Councils, road authorities and vineyards have banks too steep for a person with a brushcutter or for a ride-on machine. They need a radio-controlled tracked slope mower with a flail head in front. The operator stands at a safe distance and steers it through wet grass, brambles and thin scrub, among hidden stones and stumps. It must also reach sideways under fences and guard rails. A small crew takes it from site to site on a trailer, lashed down by its frame.

The maker builds municipal and farm machinery. It has plate, welding, machining and paint shops. It also buys from foundries, forges, plastics moulders, gear cutters, spring makers, electronics assemblers and hydraulics suppliers.

| Need | Target or limit |
|---|---|
| Yearly volume | 200 |
| Slope, on any heading | 60° |
| Travel speed | 9 km/h |
| Cutting width | 1,000 mm or more |
| Height of cut | settable, from 50 mm or less to 90 mm or more |
| Sideways travel of the head, by radio | 350 mm or more |
| Front tool carried | 130 kg |
| Clearance under the raised head | 250 mm or more |
| Clearance between the tracks | 100 mm or more |
| Mass with head | 980 kg |
| Height | 1,040 mm |
| Length with head | 2,700 mm at most |
| Width on the trailer, over everything | 1,500 mm at most |
| Trailer ramps | outer edges 1,350 mm apart |
| Work at full power on one filling or charge | 2 h or more |
| Radio range | 100 m or more |
| Stop, or loss of the radio link | tracks braked, cutter no longer driven |
| Electrical supply | 12 V |
| Lashing | braking at 0.8 g |

The designer's answer:

**Standing on a 60° bank**

The slope rules the layout. Across a 60° bank the machine tips when its centre of gravity lies higher than half its stance divided by tan 60°. The ramps allow 1,350 mm over the tracks, so a fixed stance needs the centre of gravity below 675 / 1.73 = 390 mm. With a crankshaft 365 mm up and fuel above it, I can't promise that. I let the tracks move instead: 1,140 mm over the rubber on the ramps, and 1,540 mm at work. The limit then rises to 770 / 1.73 = 445 mm.

Each track unit has two 70 x 70 x 4 square slides, which run in two 90 x 90 x 5 cross guides. At full width 130 mm of slide is still in the guide. The worst case is the whole machine on one slide, at the track's outer edge, 420 mm from the guide's mouth. At 1,090 kg that is 10.7 kN x 0.42 m = 4.5 kN m. On a section modulus of about 21 cm3 it gives roughly 210 MPa, so the tubes are S355. The inner pad, 106 mm inside the mouth, then presses the guide's 5 mm wall with at least 42 kN; wall and pad must still be worked out. The slides run on greased acetal pads and liners, with stainless shims to take up the scatter of raw tube.

A cylinder with two opposed rods lies hidden in each guide. Drawing a track in uses two rod sides of 766 mm2 at 180 bar, 27.6 kN. Dragging half the machine sideways at a friction of 1 takes 5.3 kN.

**Power, and getting it to the ground**

Two hours of battery work at about 19 kW is 38 kWh, some 240 kg of cells at 160 Wh/kg. A 140 kg diesel and 18 kg of fuel do the same work, and mass is already tight. I take a three-cylinder diesel of 22.2 kW with its pumps in one stack. Oil then reaches tracks and head that move sideways, which shafts would do badly.

At 980 kg the pull down the slope is 8.3 kN. Ten teeth at 72 mm pitch give a radius of 115 mm, so each sprocket needs 477 N m before any track drag. A 12 cm3 motor on a 13:1 gearbox reaches 9 km/h before leakage but gives only about 527 N m. An 18 cm3 motor gives 790 N m at 250 bar but stops near 6 km/h. A two-speed 18/12 motor comes nearest to both, and its spring-applied brake closes when pressure is gone.

The greatest sprocket torque pulls the track with 790 / 0.115 = 6.9 kN, and the front idler feels two runs of it, 13.8 kN. The recoil spring is therefore set to 45 mm x 315 N/mm = 14.2 kN. A stone in the track pushes it 18 mm further, to 19.8 kN. Two 6306 bearings carry 32 kN static, a margin of 1.6. The seven small wheels a side manage with 6204s: the whole machine on one wheel, 10.7 kN, stays below its pair's 13.1 kN static.

**The head and its reach**

Ten hammers at 114 mm pitch, each 116 mm wide, cut 1,142 mm. At 3,000 rpm their tips run on a 165 mm radius at 52 m/s. They stand at staggered angles so that their pulls cancel, and welded weights take out the rest. Each hangs on a bush and an M16 bolt with its head toward the middle, so every bolt draws out with the rotor in place.

A motor in line with the rotor would stand 225 mm outside the side plate and bring the head to about 1,490 mm before any hose is fitted. I put the motor inboard on top of the housing and drive through a banded belt at 1:1. The guard then ends 79 mm outside the plate. The 14 cm3 motor gives 49 N m at 220 bar before losses.

For the sideways reach, a swinging linkage would also move the head fore and aft. Two 45 mm chromed bars keep it square, and a cylinder of 400 mm stroke moves it. Rows of holes in the tool plate allow another 200 mm to either side by rebolting. I estimate 320 MPa in the bars if one end of the shifted head takes 13.9 kN, still to be tested, so they are heat-treated 42CrMo4.

Two lift cylinders pull with 877 mm2 each at 180 bar, 31.6 kN together. Their shortest lever is 114 mm, at the bottom of travel, which leaves 3.6 kN m. A 130 kg tool at the rotor's place, 750 mm ahead of the pivot, needs 0.96 kN m. The rest lifts arms, bars and plate and breaks the head out of mud.

**Making 200 a year**

This volume doesn't pay for press tools. Frame, track beams, lift and housing are laser-cut and folded plate with sawn tube, welded and powder-coated. Seats that must line up are honed after welding, and the rotor's journals are ground after welding. Numbers change the answer for small pieces: 3,200 guide liners a year are moulded, 2,000 hammers are investment-cast and hardened, and 800 idlers are sand-cast in ductile iron. The hood is one sheet of ASA formed over a single tool, with its openings routed. Engine, pumps, motors, cylinders, valves, rubber tracks, bearings and radio are bought.

**Air, oil and wires**

Mown grass blocks radiators, so air enters at the tail, away from the head. Its 93 slots give 0.14 m2, against 0.12 m2 in the fan's ring. A sealed bulkhead stops hot air going round again, and the fan reverses to blow the slots clean. In the oil tank the charge pump draws through a pipe that leads toward the middle, where oil stands on a slope.

Five hoses serve each track motor. They are clamped under the rail, then hang in a loop long enough for 200 mm of widening, under a steel guard. The flail's two pressure lines run over the head in compact hose that bends to 90 mm. The main harness runs along the left rail in conduit.

Two relays in series feed the pump, valve and fuel coils. The stop button or either stop contact of the receiver cuts this supply, whatever the controller does. The pumps then centre, the brakes close and the fuel shuts off.

**Putting it together**

The welded frame comes first, then the track units with their chosen shims, the lift, the radiator, and the engine with its pumps from above. Tanks, valves and electrics follow, then roll bar, hood and cowl. Tracks go on with the idlers run back. The head hangs on two pins while its four bolts go in. For service the hood opens 45° on a locking stay, and a jack screw tightens the belt.

**What it meets**

The model that follows still lacks the winch, the deeper front flaps and the faster travel drive called for below; all three hold up its release, and so do the buyer's answers on mass and rails.

- Volume: met; only the control box's cover needs an injection mould for as few as 200 pieces a year.
- Slope: missed on grip alone, the rest to be tested. At the estimated mass each sprocket needs 530 of its 790 N m, but the centre of gravity must be measured against 445 mm, and against less with the head shifted downhill. Nose up or down the tracks bear on only 1,115 mm, so with the head off the ground the limit is 1,115 / 2 / 1.73 = 322 mm at best. The hitch of the winch's rope must therefore stop tipping too, and that balance must be worked out before release. Holding by grip alone needs a coefficient of 1.73, which rubber on wet grass won't give. A braked winch at the top of the bank, which stops with the tracks and costs the crew time to set up, must hold the machine by its frame, with rope and anchor sized from 1,090 x 9.81 x 0.87 = 9.3 kN. With the nose uphill its rope would cross the flail, so a hitch that keeps clear of the head and holds the machine on any heading must still be proved. One track alone can't push the machine uphill there. The engine's wet sump must also be proved at that tilt.
- Speed: missed on paper; 33 L/min gives 9.1 km/h before leakage, and a 2% loss takes it under 9. It needs a larger pump or a smaller fast stage in the motor, then a test.
- Cutting width: met, 1,142 mm. Height of cut: met, about 42, 71 and 99 mm.
- Sideways travel: met, 400 mm. Reach under rails: missed by radio at full width, where the hammers get 771 mm from the middle and the track's cover 809. Rebolted they get 971, under a housing about 0.5 m high on the right and 0.6 m on the left, where the belt guard stands. Question to the buyer: how low are your rails, and is rebolting enough, or must the shift grow? Tool of 130 kg: met for lifting, 3.6 kN m against 0.96; the bars' stress with a stone at one end is to be tested.
- Raised head: met, 283 mm with the rear roller at its lowest setting.
- Between the tracks: met, 120 mm under the slide bolts.
- Mass: missed. I estimate 1,090 kg, 110 over; I won't thin the bars, plate, roller, tensioners or belly guard to save it. Question to the buyer: can your ramps carry 1,090 kg, and your trailer the winch as well, and may the machine's limit rise to 1,090 kg?
- Height: met, 1,040 mm. Length: met, 2,447 mm. Trailer width: met, 1,349 mm with the head centred. Ramps: met, 1,140 mm.
- Running time: to be tested; 21 L at 260 g/kWh lasts about 3 h.
- Radio: the bought set is rated for 150 m; to be tested on site.
- Stop: to be tested. The rotor loses its drive but runs down freely.
- Supply: met, 12 V.
- Lashing: to be proof-pulled. Each of two straps at 45° takes 6 kN, 14 MPa beside the ear's hole.

I accept some weak spots, but not the short front flaps. The flail at full load takes about 18 of the 22.2 kW, so the steepest climb drops to about 1 km/h. The front flaps end 84 to 160 mm above the ground, so stones can leave forward and nobody may stand ahead. That can't stay: deeper flaps, reset with the rear roller, must reach close to the ground at every height of cut, clear of the hammers, and the head must pass the thrown-object test of ISO 17101-2. They will press down more of the growth, and must be tried on stones and scrub, because the stop that guards the hammers lets them lift only a little. Lengthening today's 4 mm plate isn't enough. The lowest cut asks for 230 mm, 150 mm of it beyond the stop, and a stump at the tip would bend that toward the hammers at 195 mm3 x 355 MPa / 150 mm = 460 N. The flap's thickness and the stop's place must be worked out first. The narrowed tracks pass the roll bar's feet by only 9 mm. Cooling on a hot day is untested, and I don't accept that either: the heat of engine and oil must be worked out against radiator and fan, then tried at full load before release.

design.py (build123d, millimetres) builds the pieces and their assembly, and ends with product, the parts list, where each made piece names the folder of its shop programs. Its other words: bodies: what moves as one, the first standing still; joins: how the copies of a body hold; joints: a tree, each at 0 in the pose drawn; stops: copies that meet at the end of a range; loops: pins that close a linkage; couples: gears, screws, belts and cables; springs: their two ends; order: each copy with the way it comes from, and how far; show: about six seconds of the product at work; yearly: how many are made in a year; spec: the ratings, loads, sizes and flows of such a product; drives: what moves each axis; tools: tool points with their payload; harnesses: wires and cables with their ends, holds and runs, cut to length. Part 1 of 7:

FILE: design.py
"""Radio-controlled tracked slope mower with a flail head. It drives toward -y; +x is its left side."""
import math
from functools import cache

from build123d import *


SIDES = (1, -1)  # left, right
HANDS = ("left", "right")
X, Y, Z = Vector(1, 0, 0), Vector(0, 1, 0), Vector(0, 0, 1)
PITCH = {3: 0.5, 4: 0.7, 5: 0.8, 6: 1, 8: 1.25, 10: 1.5, 12: 1.75, 16: 2, 20: 1.5}  # ISO metric coarse; M20 x 1.5 is the port thread of ISO 9974
PRESS = 0.02  # interference of pressed bearings and bushes
CLEAR = {4: 4.5, 5: 5.5, 6: 6.6, 8: 9, 10: 11, 12: 13.5, 16: 17.5, 20: 22}
HEX = {6: (10, 4, 5.2), 8: (13, 5.3, 6.8), 10: (16, 6.4, 8.4), 12: (18, 7.5, 10.8), 16: (24, 10, 14.8)}  # flats, head, nut


# ---------------------------------------------------------------- features that many pieces share
def side_view(x):
    """Sketch plane with y and z as its axes; it extrudes toward +x."""
    return Plane.YZ.offset(x)


def front_view(y):
    """Sketch plane with x and z as its axes; it extrudes toward -y."""
    return Plane.XZ.offset(-y)


def top_view(z):
    return Plane.XY.offset(z)


def facing(origin, normal):
    """A slanted sketch plane whose first axis is level."""
    return Plane(origin, x_dir=Z.cross(Vector(normal)), z_dir=normal)


def polar(centre, radius, degrees):
    return centre[0] + radius * math.cos(math.radians(degrees)), centre[1] + radius * math.sin(math.radians(degrees))


def ring_of(centre, diameter, count, start=0):
    return [polar(centre, diameter / 2, start + 360 * k / count) for k in range(count)]


def row_of(count, pitch):
    return [(k - (count - 1) / 2) * pitch for k in range(count)]


def both_sides(half):
    """The whole of a symmetric run of points."""
    return [(-p[0], *p[1:]) for p in half[::-1] if p[0]] + list(half)


def both_ends(half):
    """The whole of a run of points that is symmetric in its second number."""
    return list(half) + [(p[0], -p[1], *p[2:]) for p in half[::-1]]


def grown(points, by):
    """An anticlockwise polygon with its sides moved outward."""
    corners = [Vector(p[:2]) for p in points]
    out = [(b - a).normalized().cross(Z) for a, b in zip(corners, corners[1:] + corners[:1])]
    return [tuple(p + (m + n) * by / (1 + m.dot(n)))[:2] for p, m, n in zip(corners, out[-1:] + out, out)]


def eased(corners, radii, closed=True):
    """A wire of straights with an arc of the given radius at each corner."""
    stops, edges = [], []
    for a, b, c, r in zip(corners[-1:] + corners, corners, corners[1:] + corners[:1], radii):
        back, on = (a - b).normalized(), (c - b).normalized()
        half = math.radians(back.get_angle(on)) / 2
        reach = r / math.tan(half) if r else 0
        stops.append((b + back * reach, b + on * reach))
        if r:
            edges.append(Edge.make_three_point_arc(stops[-1][0], b + (back + on).normalized() * (r / math.sin(half) - r), stops[-1][1]))
    edges += [Edge.make_line(p[1], q[0]) for p, q in zip(stops, stops[1:] + stops[:closed]) if (p[1] - q[0]).length > 1e-6]
    return Wire(edges)


def outline(points, radius=0):
    """A face from corners (u, v) or (u, v, radius)."""
    face = Face(eased([Vector(p[:2]) for p in points], [p[2] if len(p) > 2 else radius for p in points]))
    return face if face.normal_at().Z > 0 else -face


def panel(u0, u1, v0, v1, radius=0):
    return outline([(u0, v0), (u1, v0), (u1, v1), (u0, v1)], radius)


def discs(diameter, *centres):
    return [Face(Wire.make_circle(diameter / 2, Plane((u, v, 0)))) for u, v in centres]


def slot(a, b, width):
    """A slot whose round ends are centred on a and b."""
    along = (Vector(b) - Vector(a)).normalized() * width / 2
    across = Z.cross(along)
    return outline([tuple(p)[:2] for p in (Vector(a) - along - across, Vector(b) + along - across, Vector(b) + along + across, Vector(a) - along + across)], width / 2)


def folded(points, thickness, radius):
    """Section of a bent sheet that lies left of the points; a third number is another inside radius."""
    line = [Vector(p[:2]) for p in points]
    left = [Z.cross((b - a).normalized()) for a, b in zip(line, line[1:])]
    near, far = [], []
    for p, at, m, n in zip(points, line, left[:1] + left, left + left[-1:]):
        turn, inside = m.cross(n).Z, p[2] if len(p) > 2 else radius
        radii = (0, 0) if abs(turn) < 1e-9 else (inside + thickness, inside) if turn > 0 else (inside, inside + thickness)
        near.append((at.X, at.Y, radii[0]))
        far.append((*tuple(at + (m + n) * thickness / (1 + m.dot(n)))[:2], radii[1]))
    return outline(near + far[::-1])


def wrapped(circles):
    """The outline of a band round circles (u, v, radius), which are listed anticlockwise."""
    def leaves(a, b):
        return math.degrees(math.atan2(b[1] - a[1], b[0] - a[0]) - math.acos((a[2] - b[2]) / math.dist(a[:2], b[:2])))

    edges = []
    for a, b, c in zip(circles[-1:] + circles, circles, circles[1:] + circles[:1]):
        start, sweep = leaves(a, b), (leaves(b, c) - leaves(a, b)) % 360
        edges += [Edge.make_line(polar(a, a[2], start), polar(b, b[2], start)), Edge.make_three_point_arc(*(polar(b, b[2], start + sweep * k / 2) for k in range(3)))]
    return Face(Wire(edges))


def pad(plane, depth, faces, holes=(), mode=Mode.ADD, taper=0):
    """Sketches the faces less the holes on the plane, and extrudes them into the piece that is being built."""
    with BuildSketch(plane) as sketch:
        add(faces)
        if holes:
            add(holes, mode=Mode.SUBTRACT)
    return extrude(sketch.sketch, amount=depth, dir=plane.z_dir, taper=taper, mode=mode)


MOULD_DRAFT = 0.75


def drafted(plane, depth, faces, mode=Mode.ADD):
    """A pad or pocket of a moulding: it narrows away from the plane."""
    pad(plane, depth, faces, mode=mode, taper=MOULD_DRAFT)


def pierce(plane, depth, faces):
    pad(plane, depth, faces, mode=Mode.SUBTRACT)


def trim(plane, depth, faces, holes=()):
    pad(plane, depth, faces, holes, mode=Mode.INTERSECT)


def boss(at, way, diameter, length, mode=Mode.ADD):
    add(Solid.make_cylinder(diameter / 2, length, Plane(at, z_dir=way)), mode=mode)


def drill(places, way, diameter, depth):
    add([Solid.make_cylinder(diameter / 2, depth, Plane(at, z_dir=way)) for at in places], mode=Mode.SUBTRACT)


def block(xs, ys, zs, radius=0, mode=Mode.ADD):
    pad(top_view(zs[0]), zs[1] - zs[0], panel(*xs, *ys, radius), mode=mode)


def turned(profile, at=(0, 0, 0), way=Z):
    """Revolves corners (diameter, length) about an axis."""
    half = Plane(at, z_dir=way) * (Plane.XZ * outline([(d / 2, *rest) for d, *rest in profile]))
    revolve(half, Axis(at, way))


def hexagon(at, way, flats, length):
    pad(Plane(at, z_dir=way), length, outline(ring_of((0, 0), flats / math.cos(math.pi / 6), 6)))


def bent(points, radius, diameter, wall=0):
    """Sweeps a rod or tube through the points, with bends of that radius."""
    path = eased([Vector(p) for p in points], [0, *[radius] * (len(points) - 2), 0], closed=False)
    with BuildSketch(Plane(path @ 0, z_dir=path % 0)) as section:
        Circle(diameter / 2)
        if wall:
            Circle(diameter / 2 - wall, mode=Mode.SUBTRACT)
    sweep(section.sketch, path)


def box_tube(plane, length, width, height, wall):
    """Cold-formed hollow section, EN 10219."""
    pad(plane, length, panel(-width / 2, width / 2, -height / 2, height / 2, 2 * wall), [panel(wall - width / 2, width / 2 - wall, wall - height / 2, height / 2 - wall, wall)])


def flat_piece(plane, thickness, face, holes=()):
    with BuildPart() as piece:
        pad(plane, thickness, face, holes)
    return piece.part


def round_piece(profile):
    with BuildPart() as piece:
        turned(profile)
    return piece.part


def sleeve(outside, bore, length):
    return round_piece([(bore, 0), (outside, 0), (outside, length), (bore, length)])


def tapped(d, places, way, depth, male=False, pitch=None):
    return [{"male": male, "d": d, "pitch": pitch or PITCH[d], "from": list(p), "to": list(Vector(p) + Vector(way) * depth)} for p in places]


# ---------------------------------------------------------------- standard parts
@cache
def make_bolt(d, length):
    """ISO 4017 and ISO 4014."""
    with BuildPart() as bolt:
        turned([(0, 0), (d, 0), (d, 0.6 - length), (d - 1.2, -length), (0, -length)])
        hexagon((0, 0, 0), Z, *HEX[d][:2])
    return bolt.part


@cache
def make_button_screw(d, length):
    """ISO 7380."""
    with BuildPart() as screw:
        turned([(0, -length), (d, -length), (d, 0), (1.75 * d, 0), (1.75 * d, 0.1 * d), (1.4 * d, 0.35 * d), (0.8 * d, 0.55 * d), (0, 0.55 * d)])
        pierce(top_view(0.2 * d), d, outline(ring_of((0, 0), 0.72 * d, 6)))
    return screw.part


@cache
def make_locknut(d):
    """Nylon-insert nut of full height, ISO 7040."""
    flats, _, high = HEX[d]
    with BuildPart() as nut:
        hexagon((0, 0, 0), Z, flats, high)
        turned([(0, high), (0.94 * flats, high), (0.8 * flats, high + 0.3 * d), (0, high + 0.3 * d)])
        drill([(0, 0, 0)], Z, d, 2 * high)
    return nut.part


@cache
def make_flange_bolt(length):
    """DIN 6921 M12."""
    with BuildPart() as bolt:
        turned([(0, 4), (17, 4), (26, 1.8), (26, 0), (12, 0), (12, 0.6 - length), (10.8, -length), (0, -length)])
        hexagon((0, 0, 0), Z, 16, 11.5)
    return bolt.part


WASHERS = {6: (12, 6.4, 1.6), 8: (16, 8.4, 1.6), 12: (24, 13, 2.5), 16: (30, 17, 3)}  # ISO 7089: outside, bore, thickness
HEAVY_WASHER_T, WIDE_WASHER = 6, (18, 6.4, 1.6)  # DIN 7349 M16, ISO 7093 M6


def make_washer(d):
    return sleeve(*WASHERS[d])


def make_wide_washer():
    return sleeve(*WIDE_WASHER)


def make_tapping_screw(d, length):
    return round_piece([(0, -length), (d, -length), (d, 0), (2 * d, 0), (2 * d, 0.4 * d), (1.25 * d, 0.75 * d), (0, 0.75 * d)])


GREASE_THREAD, GREASE_STUB = 6, 5


def make_grease_nipple(stub=GREASE_STUB):
    """DIN 71412 A."""
    with BuildPart() as nipple:
        turned([(0, -stub), (GREASE_THREAD, -stub), (GREASE_THREAD, 3), (4.5, 4), (4.5, 6), (6.5, 7.5), (4, 10), (0, 10)])
        hexagon((0, 0, 0), Z, 7, 3)
    return nipple.part


# A hose end is (place, way, nominal bore). Its nut and ferrule are swaged to the hose, but drawn with the unit; the hose's free length begins behind them
HOSE_ENDS, ADAPTOR = {6: (17, 16, 40), 10: (22, 21, 50), 12: (27, 25, 50)}, 8  # nut's flats, ferrule, length


def hose_end(fitting, seat=None):
    """With a seat, it stands on an elbow that is screwed in there."""
    place, way, bore = Vector(fitting[0]), *fitting[1:]
    flats, ferrule, long = HOSE_ENDS[bore]
    if seat is not None:
        boss(seat, place - seat, ferrule - 1, (place - seat).length + ADAPTOR)
    boss(place, way, ferrule - 6, ADAPTOR + 1)
    hexagon(place + way * ADAPTOR, way, flats, 14)
    boss(place + way * (ADAPTOR + 1), way, ferrule, long - 1)


def hose_mouth(fitting):
    """Where the hose leaves its ferrule, and which way."""
    place, way, bore = fitting
    return Vector(place) + way * (ADAPTOR + HOSE_ENDS[bore][2]), way


# ---------------------------------------------------------------- track units; x counts from the middle of the track
TRACK_X, TRACK_WIDE, NARROWEST, WIDEST = 640, 200, 1140, 1540
WIDEN = [w / 2 - TRACK_WIDE / 2 - TRACK_X for w in (NARROWEST, WIDEST)]
LINKS, LUG_HIGH, CARCASS, PITCH_DEPTH = 42, 16, 18, 9  # rubber track 200 x 72 x 42
HORN_IN, HORN_OUT, HORN_HIGH, CHEVRON = 14, 30, 20, 18
IDLER_D, IDLER_WAIST, ROLLER_D, ROLLER_WAIST, WHEEL_WIDE, WHEEL_GROOVE = 182, 84, 100, 56, 110, 66
IDLER_DRAFT, IDLER_BLEND = 3, 10  # as cast
BEARING_BORE, BEARING_D, BEARING_WIDE = 20, 47, 14  # 6204-2RS in the rollers
IDLER_BORE, IDLER_BEARING_D, IDLER_BEARING_WIDE = 30, 72, 19  # 6306-2RS in the idlers: the pair's static rating of 32 kN is 1.6 times the recoil spring's greatest force
AXLE_D, IDLER_AXLE_D = BEARING_BORE - 0.01, IDLER_BORE - 0.01  # g6
ROLLER_SEAT, IDLER_SEAT = ([(d - PRESS + 2, 0), (d - PRESS, -1), (d - PRESS, -wide), *((bore, -wide - z) for bore, z in steps)]  # N7, and the bore behind it
                           for d, wide, steps in ((BEARING_D, BEARING_WIDE, [(40, 0)]), (IDLER_BEARING_D, IDLER_BEARING_WIDE, [(63, 0), (63, 2), (44, 2)])))
IDLER_Z, ROLLER_Z = (LUG_HIGH + CARCASS + d / 2 for d in (IDLER_D, ROLLER_D))
FRONT_IDLER, REAR_IDLER, SPROCKET = (140, IDLER_Z), (1255, IDLER_Z), (1095, 358)
ROLLERS = [(340 + 150 * k, ROLLER_Z) for k in range(6)]
TEETH, ROOT_R, TIP_R, SPROCKET_T, HUB_D = 10, 105, 126, 20, 110
SPROCKET_BOLTS, MOTOR_BOLTS, MOTOR_PILOT = ring_of((0, 0), 140, 5, 90), ring_of((0, 0), 158, 6), 125
TRACK_WHEELS = [(*SPROCKET, ROOT_R), (*FRONT_IDLER, IDLER_D / 2), (*REAR_IDLER, IDLER_D / 2)]
TOP_RUN = math.atan2(SPROCKET[1] - IDLER_Z, SPROCKET[0] - FRONT_IDLER[0]) + math.asin((ROOT_R - IDLER_D / 2) / math.dist(SPROCKET, FRONT_IDLER))
CARRIER_Y = 572
CARRIER = (CARRIER_Y, IDLER_Z + (CARRIER_Y - FRONT_IDLER[0]) * math.tan(TOP_RUN) + (IDLER_D - ROLLER_D) / 2 / math.cos(TOP_RUN))
BEAM_IN, BEAM_T, BEAM_LOW, BEAM_TOP, BEAM_FRONT, BEAM_END = 63, 5, 60, 150, 310, 1150
BEAM_OUT = BEAM_IN + BEAM_T
# Behind the beam's top its bends run out at a slant into a round saddle, and deeper walls carry the rear idler
BEAM_BEND, BEAM_SADDLE, BEAM_SADDLE_R, BEAM_EAR_LOW, BEAM_EAR_RAMP = 10, REAR_IDLER[0] - 62, 30, 50, (980, 1040)
AXLE_HOLE, IDLER_HOLE = BEARING_BORE + 0.3, IDLER_BORE + 0.3
AXLE_HALF = BEAM_OUT - 0.5  # the axles bear in the walls, and end short of their outer faces so that the bolts clamp the rings
MOTOR_PLATE_T, GUSSET_YS, AXLE_THREAD, IDLER_THREAD = 10, (985, 1135), 22, 28
GUIDE_YS, SLIDE, TUBE_WALL, SLIDE_REACH, SLIDE_PIN = (345, 1175), 70, 4, 450, 98
SLIDE_Z = BEAM_TOP + SLIDE / 2
FRONT_SLIDE_LONG, REAR_SLIDE_LONG = SLIDE_REACH - SLIDE / 2, SLIDE_REACH - BEAM_OUT - MOTOR_PLATE_T
TENSION_TUBE_LONG, END_PLATE_T, FORK_T, YOKE_T, FORK_HIGH, FORK_BACK, SHANK, SHANK_LONG = 290, 15, 8, 20, 66, 256, 60, 230
TENSION = [-20, 50]  # forward to take up wear, back to change the track
TENSION_END = BEAM_FRONT + TENSION_TUBE_LONG
# The recoil spring, 315 N/mm, is set from 254 to 209: 14.2 kN, over twice the sprocket's greatest pull; a stone in the track pushes it 18 further, to 19.8 kN
SPRING_D, SPRING_BORE, SPRING_FREE, SPRING_LONG, RECOIL, SPRING_COLLAR = 63, 38, 254, 209, 18, 50
SPRING_FRONT = TENSION_END + SPRING_COLLAR
SPRING_BACK, STRAP_T, STRAP_HIGH = SPRING_FRONT + SPRING_LONG, 6, 56
# The slides run on plastic. Their raw tubes leave 7.4 to 12.6 in the guides, of which two pads or liners take 6.4; shims of 0.5 to 3, drawn at their middle size,
# are chosen to leave 0.5 to 1 of play, are moved from one side to the other to suit the guides' distance, and take up wear
PAD_D, PAD_T, PAD_STUD, PAD_STUD_LONG, PAD_AT, SHIM_T = 44, 3.2, 16, 7, 24, 1.5
LINER_LONG, LINER_WIDE, LINER_LIP, LINER_HIGH, LINER_PLATE_T = 50, 56, 4, 9, 4
PAD_WAYS, TONGUE_WIDE, TONGUE_LONG, DOVETAIL = (Y, -Y, Z, -Z), 16, 3.5, (6, 0.5)  # the shim's tab: half its neck, and its flare
GUIDE_PLATE_T, GUIDE_BOLTS, SPACER_D = 12, [(565, ROLLER_Z), (865, ROLLER_Z)], 20
SPACER_LONG = BEAM_IN - GUIDE_PLATE_T / 2
COVER_X, COVER_T, CARRIER_T, POST_D = 116, 3, 8, 25  # the carrier stands 8 clear of the track's edge
POST_LONG, COVER_POSTS = COVER_X - CARRIER_T - BEAM_OUT, [(y, 117) for y in (415, 715, 1015)]
COVER = [(52, 32, 45), (525, 36, 40), (640, 98, 50), (750, 98, 50), (830, 40, 40), (1350, 40, 60), (1358, 135, 80), (1160, 484, 75), (108, 236, 70), (42, 160, 70)]
COVER_RIM = [(63, 70), (85, 50), (520, 54), (636, 115), (757, 115), (836, 58), (1305, 58), (1340, 84)]
BEAD_D, BEAD_WALL, BEAD_BEND = 12, 1.5, 68
COVER_BEAD = [(0, *p) for p in [(1347, 90), *grown(COVER, -7)[-4:], (56, 76)]]
COVER_SCREWS = [(265, 82), (265, 132), (265, 198), (610, 318), (940, 402), (1025, 214), (1040, 148), (1065, 117)]
UPPER_RIB, LOWER_RIB, RIB_T, RIM_WIDE = (390, 1250, 272, 25), (84, 1312, 172, 15), 3, 14  # rib: from, to, height, leg


@cache
def make_track():
    """Rubber track with chevron lugs, sprocket holes and two guide walls."""
    def path(more):
        return wrapped([(y, z, r + more) for y, z, r in TRACK_WHEELS])

    line = (side_view(0) * path(PITCH_DEPTH)).outer_wire()
    top = line.param_at_point((0, SPROCKET[0], SPROCKET[1] + ROOT_R + PITCH_DEPTH))
    ahead = -1 if (line % top).Y > 0 else 1

    def link(k):
        u = (top + k / LINKS) % 1
        return Plane(line @ u, x_dir=X, z_dir=(line % u * ahead).cross(X))

    section = side_view(0) * outline([(-22, 0), (22, 0), (11, 26), (-11, 26)])
    lugs = [Pos(s * (HORN_IN - 4), 0, 0) * Solid.extrude(section, (s * TRACK_WIDE / 2, CHEVRON, 0)) for s in SIDES]
    with BuildPart() as track:
        pad(side_view(-TRACK_WIDE / 2), TRACK_WIDE, path(CARCASS))
        add([link(k + 0.5) * lug for k in range(LINKS) for lug in lugs])
        trim(side_view(-TRACK_WIDE / 2), TRACK_WIDE, path(CARCASS + LUG_HIGH), [path(0)])
        add([link(k) * Solid.make_box(24, 36, 24, Plane((-12, -18, -13))) for k in range(LINKS)], mode=Mode.SUBTRACT)
        for x in (HORN_IN, -HORN_OUT):
            pad(side_view(x), HORN_OUT - HORN_IN, path(0), [path(-HORN_HIGH)])
    return track.part


def make_track_beam():
    y, z = REAR_IDLER
    wall = [(BEAM_FRONT, BEAM_LOW, 8), (BEAM_EAR_RAMP[0], BEAM_LOW, 60), (BEAM_EAR_RAMP[1], BEAM_EAR_LOW, 60), (y - 25, BEAM_EAR_LOW, 30), (y + 35, z - 25, 30),
            (y + 35, z + 33, 28), (y - 30, z + 33, 20), (BEAM_SADDLE, z, BEAM_SADDLE_R), (BEAM_END, BEAM_TOP - BEAM_T), (BEAM_END, BEAM_TOP + 5), (BEAM_FRONT, BEAM_TOP + 5)]
    with BuildPart() as beam:
        pad(front_view(y + 40), y, folded(both_sides([(BEAM_OUT, BEAM_TOP), (BEAM_OUT, BEAM_EAR_LOW)])[::-1], BEAM_T, BEAM_BEND))
        pierce(side_view(-100), 200, panel(BEAM_SADDLE, y + 50, z, BEAM_TOP + 5))
        for x in (BEAM_IN, -BEAM_OUT):
            pad(side_view(x), BEAM_T, panel(BEAM_SADDLE, y + 40, BEAM_EAR_LOW, BEAM_TOP + 10))
        trim(side_view(-100), 200, outline(wall), discs(IDLER_HOLE, REAR_IDLER) + discs(AXLE_HOLE, *ROLLERS) + discs(CLEAR[12], *GUIDE_BOLTS))
        for bend in beam.faces().filter_by(GeomType.CYLINDER).filter_by(lambda f: abs(f.radius - BEAM_BEND) < 0.01):
            thicken(bend, -BEAM_T)  # the cut edge is square to the sheet
    return beam.part


def make_motor_plate():
    y, z = SPROCKET
    face = wrapped([(y, z, 99), (940, 112, 10), (1218, 112, 10), (1218, 230, 10)])
    return flat_piece(side_view(-MOTOR_PLATE_T / 2), MOTOR_PLATE_T, face, discs(MOTOR_PILOT + 0.6, SPROCKET) + discs(CLEAR[10], *((y + u, z + v) for u, v in MOTOR_HOLES)))


def make_beam_gusset():
    """Braces the motor plate across the top of the beam; -x is inboard."""
    face = outline([(-BEAM_OUT, 0), (52, 0), (52, 8, 3), (10 - BEAM_OUT, SLIDE, 3), (-BEAM_OUT, SLIDE)])
    return flat_piece(front_view(MOTOR_PLATE_T / 2), MOTOR_PLATE_T, face)


def square_tube(size, length, wall=TUBE_WALL):
    with BuildPart() as tube:
        box_tube(side_view(0), length, size, size, wall)
    return tube.part


def slide_tube(length):
    """With seats for four wear pads at its inner end, and the hole for the rod's bolt."""
    with BuildPart() as slide:
        box_tube(side_view(0), length, SLIDE, SLIDE, TUBE_WALL)
        drill([(SLIDE_REACH - SLIDE_PIN, 0, SLIDE / 2)], -Z, 12.5, SLIDE)
        for way in (Y, Z):
            drill([X * PAD_AT + way * SLIDE / 2], -way, PAD_STUD, SLIDE)
    return slide.part


def make_front_slide():
    return slide_tube(FRONT_SLIDE_LONG)


def make_rear_slide():
    return slide_tube(REAR_SLIDE_LONG)


PAD_LONG = PAD_STUD_LONG + PAD_T
PAD_PROFILE = [(PAD_STUD - 1.2, 0), (PAD_STUD - 0.2, -0.5), (PAD_STUD - 0.2, -PAD_STUD_LONG), (PAD_D, -PAD_STUD_LONG), (PAD_D, 1 - PAD_LONG), (PAD_D - 2, -PAD_LONG)]


def make_slide_pad():
    """Its stud sits in the slide's wall, and the guide keeps it there."""
    return round_piece([(0, 0), *PAD_PROFILE, (0, PAD_PROFILE[-1][1])])


def make_pad_shim():
    return flat_piece(top_view(0), SHIM_T, discs(PAD_D, (0, 0)), discs(PAD_STUD + 0.2, (0, 0)))


def make_tensioner_tube():
    return square_tube(SLIDE, TENSION_TUBE_LONG)


def make_fork_shank():
    return square_tube(SHANK, SHANK_LONG)


def make_tensioner_plate():
    half = SLIDE / 2
    return flat_piece(top_view(0), END_PLATE_T, panel(-half, half, -half, half, 3), discs(CLEAR[16], (0, 0)))


def make_tensioner_strap():
    """Stands on the beam beside the spring, and ties the spring's plate to the tube."""
    return flat_piece(side_view(-STRAP_T / 2), STRAP_T, panel(TENSION_END - 50, SPRING_BACK + END_PLATE_T + 8, BEAM_TOP, BEAM_TOP + STRAP_HIGH, 3))


def make_recoil_spring():
    return sleeve(SPRING_D, SPRING_BORE, SPRING_LONG)


def make_fork_cheek():
    y, z = FRONT_IDLER
    low, high = SLIDE_Z - FORK_HIGH / 2, SLIDE_Z + FORK_HIGH / 2
    face = outline([(y - 33, z - 33, 30), (y + 27, z - 33, 30), (y + 85, low, 20), (FORK_BACK, low), (FORK_BACK, high), (y + 65, high, 30), (y - 33, z + 20, 30)])
    return flat_piece(side_view(-FORK_T / 2), FORK_T, face, discs(IDLER_HOLE, FRONT_IDLER))


def make_fork_yoke():
    return flat_piece(front_view(0), YOKE_T, panel(-BEAM_IN, BEAM_IN, -FORK_HIGH / 2, FORK_HIGH / 2), discs(CLEAR[10], (0, 0)))


def make_carrier_bracket():
    y, z = CARRIER
    foot = BEAM_TOP + SLIDE
    with BuildPart() as bracket:
        pad(front_view(y + 30), 60, folded(both_sides([(BEAM_OUT, foot), (BEAM_OUT, z + 30)]), BEAM_T, 10))
        trim(side_view(-100), 200, outline([(y - 25, foot - 5), (y + 25, foot - 5), (y + 25, z + 22, 20), (y - 25, z + 22, 20)]), discs(AXLE_HOLE, CARRIER))
    return bracket.part


def make_guide_plate():
    """Runs between the track's guide walls and keeps it on the rollers."""
    front, rear, low, high = ROLLERS[0][0] - 20, ROLLERS[-1][0] + 60, LUG_HIGH + CARCASS + 3, ROLLER_Z + 22
    face = outline([(front - 35, low + 20, 4), (front, low, 30), (rear - 25, low, 30), (rear, low + 20, 10), (rear, high, 5), (front - 35, high, 5)])
    return flat_piece(side_view(-GUIDE_PLATE_T / 2), GUIDE_PLATE_T, face, [slot((y, z), (y, high + 20), ROLLER_WAIST + 8) for y, z in ROLLERS] + discs(CLEAR[12], *GUIDE_BOLTS))


def make_guide_spacer():
    return sleeve(SPACER_D, SPACER_D - 6, SPACER_LONG)


def make_sprocket():
    tooth = outline([(-15, ROOT_R - 6), (15, ROOT_R - 6), (6, TIP_R, 4), (-6, TIP_R, 4)])
    with BuildPart() as sprocket:
        with BuildSketch(side_view(-SPROCKET_T / 2)):
            Circle(ROOT_R)
            add([Rot(0, 0, 360 * k / TEETH) * tooth for k in range(TEETH)])
            add(discs(HUB_D + 0.6, (0, 0)) + discs(CLEAR[10], *SPROCKET_BOLTS), mode=Mode.SUBTRACT)
        extrude(amount=SPROCKET_T)
    return sprocket.part


def track_wheel(diameter, waist, seat, draft=0, blend=0):
    """Twin treads beside the guide walls, with a bearing seat in each end."""
    end = WHEEL_WIDE / 2
    return round_piece(both_ends([*wheel_groove(diameter, waist, draft, blend), (diameter, end - 2), (diameter - 4, end), *((d, end + z) for d, z in seat)]))


def wheel_groove(diameter, waist, draft, blend):
    return [(waist, WHEEL_GROOVE / 2 - (diameter - waist) / 2 * math.tan(math.radians(draft)), blend), (diameter, WHEEL_GROOVE / 2)]


def make_idler():
    return track_wheel(IDLER_D, IDLER_WAIST, IDLER_SEAT, IDLER_DRAFT, IDLER_BLEND)


def make_track_roller():
    return track_wheel(ROLLER_D, ROLLER_WAIST, ROLLER_SEAT)


def tapped_bar(diameter, half, thread, depth):
    """A bar with a lead-in and a tapped hole at each end."""
    end = [(diameter, half - 1), (diameter - 2, half), (thread, half), (thread, half - depth), (thread - PITCH[thread], half - depth),
           (thread - PITCH[thread], half - depth - 5), (0, half - depth - 5 - 0.3 * (thread - PITCH[thread]))]
    return round_piece(both_ends(end))


def make_axle():
    return tapped_bar(AXLE_D, AXLE_HALF, 12, AXLE_THREAD)


def make_idler_axle():
    return tapped_bar(IDLER_AXLE_D, AXLE_HALF, 16, IDLER_THREAD)


RING_SPACER, IDLER_SPACER = (26.9, 20.5, WHEEL_WIDE - 2 * BEARING_WIDE), (38, 30.8, WHEEL_WIDE - 2 * IDLER_BEARING_WIDE)  # tube, bore, length


def make_ring_spacer():
    """Takes the bolts' clamping force from one inner ring to the other, past the balls."""
    return sleeve(*RING_SPACER)


def make_idler_spacer():
    return sleeve(*IDLER_SPACER)


DIRT_SHIELD, IDLER_SHIELD, SHIELD_LONG = (20.5, 27, 50), (30.5, 41, 76), BEAM_IN - WHEEL_WIDE / 2  # bore, nose, rim


def shield(bore, nose, rim):
    """Clamps the bearing's inner ring and covers its seal."""
    return round_piece([(bore, 0), (nose, 0), (nose, -1), (rim, -1), (rim, 1 - SHIELD_LONG), (rim - 2, -SHIELD_LONG), (bore, -SHIELD_LONG)])


def make_dirt_shield():
    return shield(*DIRT_SHIELD)


def make_idler_shield():
    return shield(*IDLER_SHIELD)


def make_idler_bearing_inner():
    return sleeve(44.6, IDLER_BORE, IDLER_BEARING_WIDE)


def make_idler_bearing_outer():
    return sleeve(IDLER_BEARING_D, 45.2, IDLER_BEARING_WIDE)


def make_wheel_bearing_inner():
    return sleeve(28.6, BEARING_BORE, BEARING_WIDE)


def make_wheel_bearing_outer():
    return sleeve(BEARING_D, 29.2, BEARING_WIDE)


def make_cover_post():
    return round_piece([(0, 0), (POST_D, 0), (POST_D, POST_LONG), (0, POST_LONG)])


def make_cover_carrier():
    arms = [(248, 65), (282, 65), (282, 100), (1082, 100), (1082, 134), (1060, 152), (1040, 230), (1008, 230), (1018, 134), (627, 134), (627, 304),
            (957, 388), (957, 423), (593, 332), (593, 134), (282, 134), (282, 215), (248, 215)]
    return flat_piece(side_view(-CARRIER_T / 2), CARRIER_T, outline(arms, 8), discs(8, *COVER_SCREWS))


def make_track_cover():
    return flat_piece(side_view(-COVER_T / 2), COVER_T, outline(COVER), discs(CLEAR[8], *COVER_SCREWS))


def angle_rib(start, end, _, leg):
    return flat_piece(top_view((start - end) / 2), end - start, outline([(0, 0), (leg, 0), (leg, RIB_T), (RIB_T, RIB_T), (RIB_T, leg), (0, leg)]))


def make_upper_rib():
    return angle_rib(*UPPER_RIB)


def make_lower_rib():
    return angle_rib(*LOWER_RIB)


def make_cover_rim():
    return flat_piece(side_view(-RIM_WIDE / 2), RIM_WIDE, folded(COVER_RIM, RIB_T, 4))


def make_cover_bead():
    """Carries the rim on round the cover's front, top and back."""
    with BuildPart() as bead:
        bent(COVER_BEAD, BEAD_BEND, BEAD_D, BEAD_WALL)
    return bead.part


# Elbows on the motor's cover, from the top: case drain, forward, brake, reverse, range. The motor is turned so that its hoses dive away from the track's top run
MOTOR_PORTS, MOTOR_TURN = [((80, -14, v), bore) for v, bore in ((50, 6), (26, 10), (0, 6), (-26, 10), (-50, 6))], 15
ELBOW_FAN = (1, 5, 9, 13, 17)  # the lower hoses dive less, and pass over the recoil spring
PORT_THREADS, PORT_DEEP, HOSE_ELBOWS = {6: 12, 10: 16}, 10, {6: "Small hose elbow", 10: "Large hose elbow"}  # ISO 9974
MOTOR_HOLES = [tuple(Vector(p).rotate(Axis.Z, MOTOR_TURN))[:2] for p in MOTOR_BOLTS]
HOSE_GUARD_T, HOSE_GUARD_X, HOSE_GUARD_YS, HOSE_GUARD_DROP = 3, 50, (640, 960), HORN_HIGH + 16


def make_left_hose_guard():
    """Stands on the beam, and roofs the hoses over where the narrowed track runs above them."""
    (front, rear), run_way = HOSE_GUARD_YS, Y.rotate(Axis.X, math.degrees(TOP_RUN))
    roof = CARRIER[1] + (front - CARRIER_Y) * math.tan(TOP_RUN) + (ROLLER_D / 2 - HOSE_GUARD_DROP) / math.cos(TOP_RUN)
    with BuildPart() as guard:
        pad(Plane((0, front, roof), x_dir=X, z_dir=run_way), rear - front - 10, folded([(-TRACK_WIDE / 2, 0), (HOSE_GUARD_X, 0), (HOSE_GUARD_X, 300)], HOSE_GUARD_T, 4))
        trim(side_view(-TRACK_WIDE), 2 * TRACK_WIDE, panel(0, rear, BEAM_TOP, 500))
    return guard.part


def make_right_hose_guard():
    return make_left_hose_guard().mirror(Plane.YZ)


def make_travel_motor():
    """Case of the piston motor, with its flange, pilot and port cover; +x is inboard."""
    with BuildPart() as case:
        turned([(0, 26), (135, 26), (135, 52), (182, 52), (182, BEAM_OUT), (MOTOR_PILOT, BEAM_OUT), (MOTOR_PILOT, 78), (MOTOR_PILOT - 4, 80), (0, 80)], way=X)
        boss((-60, 0, 0), X, 70, 86)
        drill([(BEAM_OUT, u, v) for u, v in MOTOR_BOLTS], -X, 10, 16)
        for place, bore in MOTOR_PORTS:
            drill([place], -X, PORT_THREADS[bore], PORT_DEEP + 2)
    return case.part


def elbow_end(bore):
    return Z * 14, X, bore


def make_hose_elbow(bore):
    with BuildPart() as elbow:
        boss((0, 0, 0), -Z, PORT_THREADS[bore], PORT_DEEP)
        hose_end(elbow_end(bore), (0, 0, 0))
    return elbow.part


def make_travel_hub():
    """The planetary hub that turns; +x is inboard."""
    with BuildPart() as hub:
        turned([(70.1, 25.5), (162, 25.5), (162, SPROCKET_T / 2), (HUB_D, SPROCKET_T / 2), (HUB_D, -82), (HUB_D - 12, -88), (0, -88), (0, -60), (70.1, -60)], way=X)
        drill([(SPROCKET_T / 2, u, v) for u, v in SPROCKET_BOLTS], X, 10, 16)
    return hub.part


# ---------------------------------------------------------------- bought cylinders, along z
PISTON = 20


def barrel_room(bore, rod, start, stroke, mouth):
    """The room of a piston that begins at start, and the rod's way out."""
    way = Z if mouth > start else -Z
    drill([(0, 0, start)], way, bore, stroke + PISTON)
    drill([(0, 0, start)], way, rod + 0.1, abs(mouth - start))


def piston_rod(bore, rod, length):
    """A rod from its end at the origin to the far face of its piston."""
    turned([(0, 0), (rod, 0), (rod, PISTON - length), (bore - 0.1, PISTON - length), (bore - 0.1, -length), (0, -length)])


RAM_START, RAM_GREASE = 90, (0, 24, -18)
TAIL_THREAD = (TENSION_END - SPRING_BACK, END_PLATE_T + SPRING_FREE - SPRING_LONG + 22)  # where it begins; long enough for the nut to draw the free spring in


def make_tensioner_barrel():
    """Grease cylinder that slides in the tube. Its tail runs through the recoil spring, with a shoulder that ends the recoil."""
    shoulder, tip, half = TAIL_THREAD[0] + RECOIL, TAIL_THREAD[0] - TAIL_THREAD[1], (SLIDE - BORE_PLAY) / 2 - TUBE_WALL
    with BuildPart() as barrel:
        turned([(0, tip), (16, tip), (16, shoulder), (SPRING_BORE - 1, shoulder), (SPRING_BORE - 1, -SPRING_COLLAR), (60, -SPRING_COLLAR), (60, 12 - SPRING_COLLAR),
                (48, 12 - SPRING_COLLAR), (48, 190), (0, 190)])
        block((-half, half), (-half, half), (RECOIL + 4, RECOIL + 18), 8)
        barrel_room(30, 22, RAM_START, TENSION[1] - TENSION[0], 190)
        drill([RAM_GREASE], -Y, GREASE_THREAD, 8)
    return barrel.part


def make_tensioner_ram():
    with BuildPart() as ram:
        piston_rod(30, 22, TENSION_END - FORK_BACK - RAM_START - TENSION[1])
        drill([(0, 0, 0)], -Z, 10, 20)
    return ram.part


WIDEN_START, WIDEN_HALF, BORE_PLAY, EYE_FLOAT = 15, 262, 0.6, 6  # the rod eyes float on their bolts, so that the slides carry all the weight
BARREL_BLOCK, BARREL_THREAD = 38, 18  # half the block, which passes the tightest guide
BANJO_AT, BANJO_THREAD, OIL_WAY, WIDEN_PIPE, WIDEN_PIPE_D = 14, 12, 4, (21, 21), 8  # the pipes lie in a corner of the slides
BANJO_PORTS = [(BARREL_BLOCK, s * BANJO_AT, 0) for s in SIDES]


def make_widening_barrel():
    """One barrel for two opposed rods. Its block is bolted up against the guide's roof; the lower port feeds the middle, and the upper one both rod ends through two pipes."""
    stroke, corner = WIDEN[1] - WIDEN[0], Vector(WIDEN_PIPE)
    rod_end, inward, roof = WIDEN_START + stroke + PISTON, -corner.normalized(), GUIDE / 2 - GUIDE_WALL
    with BuildPart() as barrel:
        boss((0, 0, -WIDEN_HALF), Z, 50, 2 * WIDEN_HALF)
        block((-BARREL_BLOCK, BARREL_BLOCK), (roof - 2 * BARREL_BLOCK, roof), (-WIDEN_START, WIDEN_START), 10)
        boss(corner - Z * rod_end, Z, WIDEN_PIPE_D, 2 * rod_end)
        for s in SIDES:
            boss(corner + Z * s * rod_end - inward * 5, inward, 11, 12)
            barrel_room(40, 25, s * WIDEN_START, stroke, s * WIDEN_HALF)
            drill([corner + Z * s * rod_end], inward, OIL_WAY - 0.5, 15)
        drill(BANJO_PORTS, -X, 12, BANJO_THREAD + 1)
        drill(BANJO_PORTS[:1], -X, OIL_WAY + 2, BARREL_BLOCK - corner.X + 3)
        drill([(corner.X, BANJO_AT, 0)], Y, OIL_WAY + 1, corner.Y - BANJO_AT + 3)
        drill([corner - Z * (rod_end + 2)], Z, OIL_WAY, 2 * rod_end + 4)
        drill(BANJO_PORTS[1:], -X, OIL_WAY + 2, BARREL_BLOCK + 3)
        drill([(0, -BANJO_AT, -WIDEN_START)], Z, OIL_WAY, 2 * WIDEN_START)
        drill([Y * roof], -Y, 12, BARREL_THREAD)
    return barrel.part


def make_widening_rod():
    inside = SLIDE - 2 * TUBE_WALL - EYE_FLOAT
    with BuildPart() as rod:
        piston_rod(40, 25, TRACK_X - SLIDE_PIN + WIDEN[0] - WIDEN_START)
        boss((0, -inside / 2, 0), Y, 34, inside)
        drill([(0, -inside / 2, 0)], Y, 12.5, inside)
    return rod.part


CHECK_ENDS, CHECK_HIGH, CHECK_NECK = [((22, v, 28), X, 6) for v in (13, -13)], 46, 19


def make_check_valve():
    """Its two necks reach through the guide's wall, and seal on the barrel's block."""
    necks = [(0, s * BANJO_AT) for s in SIDES]
    with BuildPart() as valve:
        block((-22, 22), (-27, 27), (10, CHECK_HIGH), 4)
        pad(top_view(0), 10, discs(CHECK_NECK, *necks))
        pierce(top_view(0), CHECK_HIGH, discs(12.2, *necks))
        for fitting in CHECK_ENDS:
            hose_end(fitting)
    return valve.part


def make_banjo_bolt():
    long = CHECK_HIGH + BANJO_THREAD
    with BuildPart() as bolt:
        turned([(0, 0), (12, 0), (12, -long), (6, -long), (6, -12), (0, -12)])
        hexagon((0, 0, 0), Z, 17, 7)
        drill([(-6, 0, -18)], X, OIL_WAY, 12)
    return bolt.part


# ---------------------------------------------------------------- main frame
GUIDE, GUIDE_WALL, GUIDE_HALF, VALVE_HOLE, COLLAR, COLLAR_T = 90, 5, 350, CHECK_NECK + 3, (140, 116), 12
LINER_SCREWS, GUIDE_GREASE = both_sides([(60, 0)]), both_sides([(GUIDE_HALF - LINER_LONG - 12, -GUIDE / 2, 0)])
RAIL_X, RAIL_WIDE, RAIL_HIGH, RAIL_FRONT, RAIL_END = 260, 60, 80, 200, 1440
RAIL_LOW = SLIDE_Z + GUIDE / 2
RAIL_Z, RAIL_TOP, RAIL_OUT = RAIL_LOW + RAIL_HIGH / 2, RAIL_LOW + RAIL_HIGH, RAIL_X + RAIL_WIDE / 2
PIVOT, CYLINDER_FOOT, CYLINDER_EYE, CHEEK_T, PIN_D = (150, 265), (500, 352), (105, 395), 10, 30
KEEPER_R = 23  # a screw through each pin's head keeps it from turning in its holes
CHEEK_OUT = RAIL_OUT + CHEEK_T
CARRIER_LONG, PLATE_FRONT, BUMPER_D, BUMPER_WALL, BUMPER_HALF = 1840, -305, 60, 3, 335
BUMPER = (PLATE_FRONT + CARRIER_LONG - BUMPER_D / 2, 258)
LASHING_D, FRONT_LASHING, REAR_LASHING, LASHING_EAR = 36, (PIVOT[0] + 5, 190), (BUMPER[0] - 65, 190), 39
BEARER_T, MOUNT_X, MOUNT_YS, MOUNT_HIGH = 15, 205, (850, 1100), 40
BEARER_TOP = RAIL_TOP + BEARER_T
FOOT_BOLTS, DIVIDER_BOLT, RADIATOR_BOLT = [(278, y) for y in (830, 1060, 1230)], (258, 760), (180, 1286)
CRADLE_T, OIL_BOLTS, OIL_DRAIN = 8, both_sides([(205, 240), (205, 285)]), (-80, 253)
DECK_T, DECK_FRONT, DECK_END, DECK_RIM, COWL_X, COWL_T = 8, 1365, 1528, RAIL_TOP + 120, 320, 2
TAB_T, TAB_HOLE = 8, 28
COWL_SCREWS, LID_SCREWS = [(1385, 410), (1495, 355)], both_sides([(280, RAIL_TOP + DECK_T + TAB_HOLE)])
BATTERY_AT, BATTERY_SIZE, CHARGER_AT = (110, 1452), (207, 129, 200), (-160, 1455)
BATTERY_BOLTS = [(BATTERY_AT[0] + s * (BATTERY_SIZE[0] / 2 + 31.5), BATTERY_AT[1]) for s in SIDES]
CHARGER_SCREWS = [(CHARGER_AT[0] + s * 108, CHARGER_AT[1] - s * 45) for s in SIDES]
BELLY_T, BELLY_X, BELLY_SCREWS, BELLY_FLOOR, BELLY_LAP = 4, RAIL_OUT + TAB_T, [(y, RAIL_Z) for y in (575, 840, 1090)], RAIL_LOW - GUIDE, 45
BELLY_RIBS, BELLY_RIB_T, BELLY_RIB_HIGH, BELLY_NOTCH = (565, 810), 8, 45, (600, 795, 180)  # the travel hoses leave through the notch: from, to, floor
RAIL_CLIPS, FOOT_CLIP = (880, 1100), (290, 1170)
POST_Y, POST_T, COUPLER_X, COUPLER_ZS, COUPLER_LONG = 430, 8, 338, (505, 445, 385), 162


def make_cross_guide():
    """The tube is bought with its inner weld bead removed."""
    with BuildPart() as guide:
        box_tube(side_view(-GUIDE_HALF), 2 * GUIDE_HALF, GUIDE, GUIDE, GUIDE_WALL)
        drill([(0, 0, GUIDE / 2)], -Z, 12.5, GUIDE_WALL)
        drill([(0, GUIDE / 2, s * BANJO_AT) for s in SIDES], -Y, VALVE_HOLE, 2 * GUIDE_WALL)
        drill(GUIDE_GREASE, Y, GREASE_THREAD, GUIDE_WALL)
    return guide.part


def make_guide_collar():
    """Keeps the guide's mouth from spreading under the slide."""
    inside, (wide, high) = GUIDE / 2 + 0.15, COLLAR
    return flat_piece(top_view(0), COLLAR_T, panel(-wide / 2, wide / 2, -high / 2, high / 2, 24), [panel(-inside, inside, -inside, inside, 8), *discs(6, *LINER_SCREWS)])

def make_guide_liner():
    """One of four strips that are pushed in between slide and guide; its lip lies on the guide's end, and its tongue in a notch of the plate. x points into the guide."""
    with BuildPart() as liner:
        drafted(top_view(0), LINER_HIGH, panel(-LINER_LIP, LINER_LONG, -LINER_WIDE / 2, LINER_WIDE / 2, 1))
        drafted(top_view(0), PAD_T, panel(-LINER_LIP - TONGUE_LONG, 0, -TONGUE_WIDE / 2, TONGUE_WIDE / 2, 1))
        pierce(front_view(LINER_WIDE), 2 * LINER_WIDE, outline([(0, PAD_T), (LINER_LONG - 6, PAD_T), (LINER_LONG + 2, PAD_T - 2), (LINER_LONG + 2, 10), (0, 10)]))
        pad(top_view(PAD_T), LINER_HIGH, outline(both_ends([dovetail(1, 0.2), dovetail(-LINER_LIP - 1, 0.2)])), mode=Mode.SUBTRACT, taper=-MOULD_DRAFT)
    return liner.part


def dovetail(x, play=0):
    return x, DOVETAIL[0] - x * DOVETAIL[1] + play


def make_liner_shim():
    """Lies between liner and guide; its tab hooks into the liner's lip."""
    half = [dovetail(0.2 - LINER_LIP), dovetail(0.1), (0.1, LINER_WIDE / 2), (LINER_LONG, LINER_WIDE / 2, 3)]
    return flat_piece(top_view(0), SHIM_T, outline(both_ends(half)))


def make_liner_plate():
    """Keeps the liners in, and scrapes the mud off the slide."""
    inside, rim, ear = SLIDE / 2 + 0.8, GUIDE / 2 + 3, LINER_SCREWS[1][0] + 9
    face = outline(both_ends([(ear, 14), (rim, rim), (-rim, rim), (-ear, 14)]), 8)
    deep, half = GUIDE / 2 - GUIDE_WALL + 0.5, TONGUE_WIDE / 2 + 0.1
    window = panel(-inside, inside, -inside, inside, 7) + panel(-deep, deep, -half, half) + panel(-half, half, -deep, deep)
    return flat_piece(top_view(0), LINER_PLATE_T, face, [window, *discs(CLEAR[6], *LINER_SCREWS)])


def make_frame_rail():
    with BuildPart() as rail:
        box_tube(front_view(RAIL_END), RAIL_END - RAIL_FRONT, RAIL_WIDE, RAIL_HIGH, TUBE_WALL)
        drill([(RAIL_WIDE / 2, y, 0) for y, _ in BELLY_SCREWS], -X, CLEAR[8], 2 * TUBE_WALL)
        drill([(-RAIL_WIDE / 2, y, 0) for y in RAIL_CLIPS], X, 6, TUBE_WALL)
    return rail.part


def make_lift_cheek():
    (y0, z0), (y1, z1) = PIVOT, CYLINDER_FOOT
    ear = [(FRONT_LASHING[0] - s * LASHING_EAR, FRONT_LASHING[1] - LASHING_EAR, 36) for s in SIDES]
    face = outline([*ear, (ear[1][0], z0 - 33, 10), (y1 + 40, z0 - 33, 8), (y1 + 36, z1 + 34, 32), (y1 - 25, z1 + 34, 32), (y1 - 110, z0 + 28, 40), (y0 + 50, z0 + 28, 40), (y0 - 34, z0 + 40, 30)])
    return flat_piece(side_view(-CHEEK_T / 2), CHEEK_T, face, discs(PIN_D + 0.3, PIVOT, CYLINDER_FOOT) + discs(LASHING_D, FRONT_LASHING) + discs(6, (y0 + KEEPER_R, z0), (y1, z1 - KEEPER_R)))


def make_bumper_lug():
    y, z = BUMPER
    ear = [(REAR_LASHING[0] - s * LASHING_EAR, REAR_LASHING[1] - LASHING_EAR, 36) for s in SIDES]
    face = outline([(y - 130, z - 20), *ear, (y, z - 44), (y, z + 42), (y - 130, z + 34)], 3)
    return flat_piece(side_view(-CHEEK_T / 2), CHEEK_T, face, discs(BUMPER_D, BUMPER) + discs(LASHING_D, REAR_LASHING))


def make_bumper():
    return sleeve(BUMPER_D, BUMPER_D - 2 * BUMPER_WALL, 2 * BUMPER_HALF)


def make_bumper_cap():
    bore = BUMPER_D - 2 * BUMPER_WALL + 0.08
    return round_piece([(0, 0), (bore - 6, 0), (bore - 6, -16), (bore - 1, -16), (bore, -14), (bore, 0), (BUMPER_D, 0), (BUMPER_D - 6, 5), (0, 7)])


def make_bearer():
    """Lies on a rail and carries the engine, the divider, the radiator and the roll bar."""
    ears = [p for y in (RADIATOR_BOLT[1] + 25, *MOUNT_YS[::-1]) for p in ((238, y + 44), (160, y + 40), (160, y - 42), (238, y - 46))]
    face = outline([(238, 735), (282, 735), (335, 800), (335, 1355), *ears[1:]], 6)
    return flat_piece(top_view(-BEARER_T / 2), BEARER_T, face, discs(12, *FOOT_BOLTS) + discs(10, DIVIDER_BOLT, RADIATOR_BOLT, *((MOUNT_X, y) for y in MOUNT_YS)))


def make_tank_cradle():
    return flat_piece(top_view(-CRADLE_T), CRADLE_T, panel(-275, 275, 208, 298, 8), discs(8, *OIL_BOLTS) + discs(42, OIL_DRAIN))


def make_rear_deck():
    half = COWL_X - COWL_T
    with BuildPart() as deck:
        pad(front_view(DECK_END), DECK_END - DECK_FRONT, folded(both_sides([(half, RAIL_TOP), (half, DECK_RIM)]), DECK_T, 12))
        drill([(x, y, RAIL_TOP) for x, y in BATTERY_BOLTS + CHARGER_SCREWS], Z, 8, DECK_T)
        drill([(-half, y, z) for y, z in COWL_SCREWS], X, 8, 2 * half)
    return deck.part


def make_screw_tab():
    """A tapped tab that is welded on edge."""
    return flat_piece(top_view(-TAB_T), TAB_T, outline([(-14, -TAB_HOLE), (14, -TAB_HOLE), (14, 14, 6), (-14, 14, 6)]), discs(8, (0, 0)))


def make_belly_pad():
    return flat_piece(top_view(0), TAB_T, panel(-25, 25, -16, 16, 4), discs(8, (0, 0)))


def make_belly_guard():
    """Its ends lie under the cross guides, which take a stump's push with the two ribs; the sump is 25 above it."""
    front, rear, low, top, x = GUIDE_YS[0] + 50, GUIDE_YS[1] - 50, BELLY_FLOOR - BELLY_T, RAIL_Z + 18, BELLY_X + BELLY_T
    start, stop, sill = BELLY_NOTCH
    wall = [(front, low - 5), (rear, low - 5), (rear, top, 10), (stop, top, 10), (stop, sill, 15), (start, sill, 15), (start, top, 10), (552, top, 10), (545, RAIL_LOW - 5, 10), (front, RAIL_LOW - 5, 10)]
    with BuildPart() as guard:
        pad(front_view(rear), rear - front, folded(both_sides([(x, low), (x, RAIL_TOP)]), BELLY_T, 8))
        trim(side_view(-x), 2 * x, outline(wall), discs(CLEAR[8], *BELLY_SCREWS))
        pad(top_view(low), BELLY_T, panel(25 - x, x - 25, front - BELLY_LAP, rear + BELLY_LAP, 20))
    return guard.part


def make_belly_rib():
    """Its cut corners let water run off."""
    return flat_piece(front_view(BELLY_RIB_T / 2), BELLY_RIB_T, outline(both_sides([(BELLY_X - 15, 0), (BELLY_X, 15), (BELLY_X, BELLY_RIB_HIGH)])))


def make_coupler_post():
    x, top = COUPLER_X, COUPLER_ZS[0] + 26
    face = outline([(CHEEK_OUT, 236), (x + 20, 236, 8), (x + 22, top, 18), (x - 20, top, 18), (x - 24, 320, 20), (CHEEK_OUT, 305)])
    return flat_piece(front_view(POST_T / 2), POST_T, face, discs(20.5, *((x, z) for z in COUPLER_ZS)))


def make_quick_coupler():
    """Bulkhead coupler, ISO 16028, with an elbow at its back."""
    with BuildPart() as coupler:
        turned([(0, -24), (20, -24), (20, 0), (34, 0), (34, 30), (44, 34), (44, 84), (38, 86), (38, 94), (44, 96), (44, 120), (28, 124), (28, COUPLER_LONG + 14), (0, COUPLER_LONG + 14)])
        hexagon((0, 0, 126), Z, 36, 16)
        boss((0, 0, COUPLER_LONG), X, 22, 26)
    return coupler.part


ELBOW_REACH, ELBOW_TURN, ELBOW_TAIL = 80, 40, 60


def make_coupler_elbow():
    with BuildPart() as elbow:
        hexagon((0, 0, 0), Z, 32, 22)
        down, on = polar((0, ELBOW_REACH), ELBOW_TAIL, 90 - ELBOW_TURN)
        bent([(0, 0, 20), (0, 0, ELBOW_REACH), (down, 0, on)], 70, 26)
        drill([(0, 0, 0)], Z, 20, 19)
    return elbow.part


def make_coupler_nipple():
    with BuildPart() as nipple:
        hexagon((0, 0, 0), Z, 32, 22)
        boss((0, 0, 20), Z, 26, ELBOW_REACH - 20)
        drill([(0, 0, 0)], Z, 20, 19)
    return nipple.part


# ---------------------------------------------------------------- lift and side shift
LIFT_RANGE, SHIFT = [-10, 30], 200
ARM_T, BOSS_D, BOSS_LONG, BUSH_D, BUSH_LONG, BOSS_GREASE = 15, 58, 59, 34, 50, 20
# 13.9 kN on one end of the head at full shift bends the bars with 320 MPa and the ribbed plate with 230
BAR_D, BAR_BOSS_D, BAR_BOSS_LONG, BAR_BUSH_D, WIPER_D, WIPER_LONG = 45, 66, 70, 50, 55, 7
ARM_IN, BAR_BOSS_X = RAIL_X - ARM_T / 2, RAIL_X - 6
SHIFT_AXIS, SHIFT_BARREL_D, TORQUE_TUBE, CROSS_TUBE = (-230, 305), 42, (0, 268), 80
BARS = [(SHIFT_AXIS[0], SHIFT_AXIS[1] - s * 80) for s in SIDES]
SHIFT_LUG = 45
SHIFT_BOLT = (SHIFT_AXIS[0] + SHIFT_LUG, SHIFT_AXIS[1])
PLATE_T, PLATE_IN, PLATE_LOW, PLATE_HIGH, BAR_THREAD = 12, 495, 156, 454, 26
BAR_HALF = PLATE_IN - SHIM_T  # shims at the bars' ends are chosen to suit the welded ears
PLATE_RIB_T, PLATE_RIB_DEEP, PLATE_LAND = 10, 50, 4
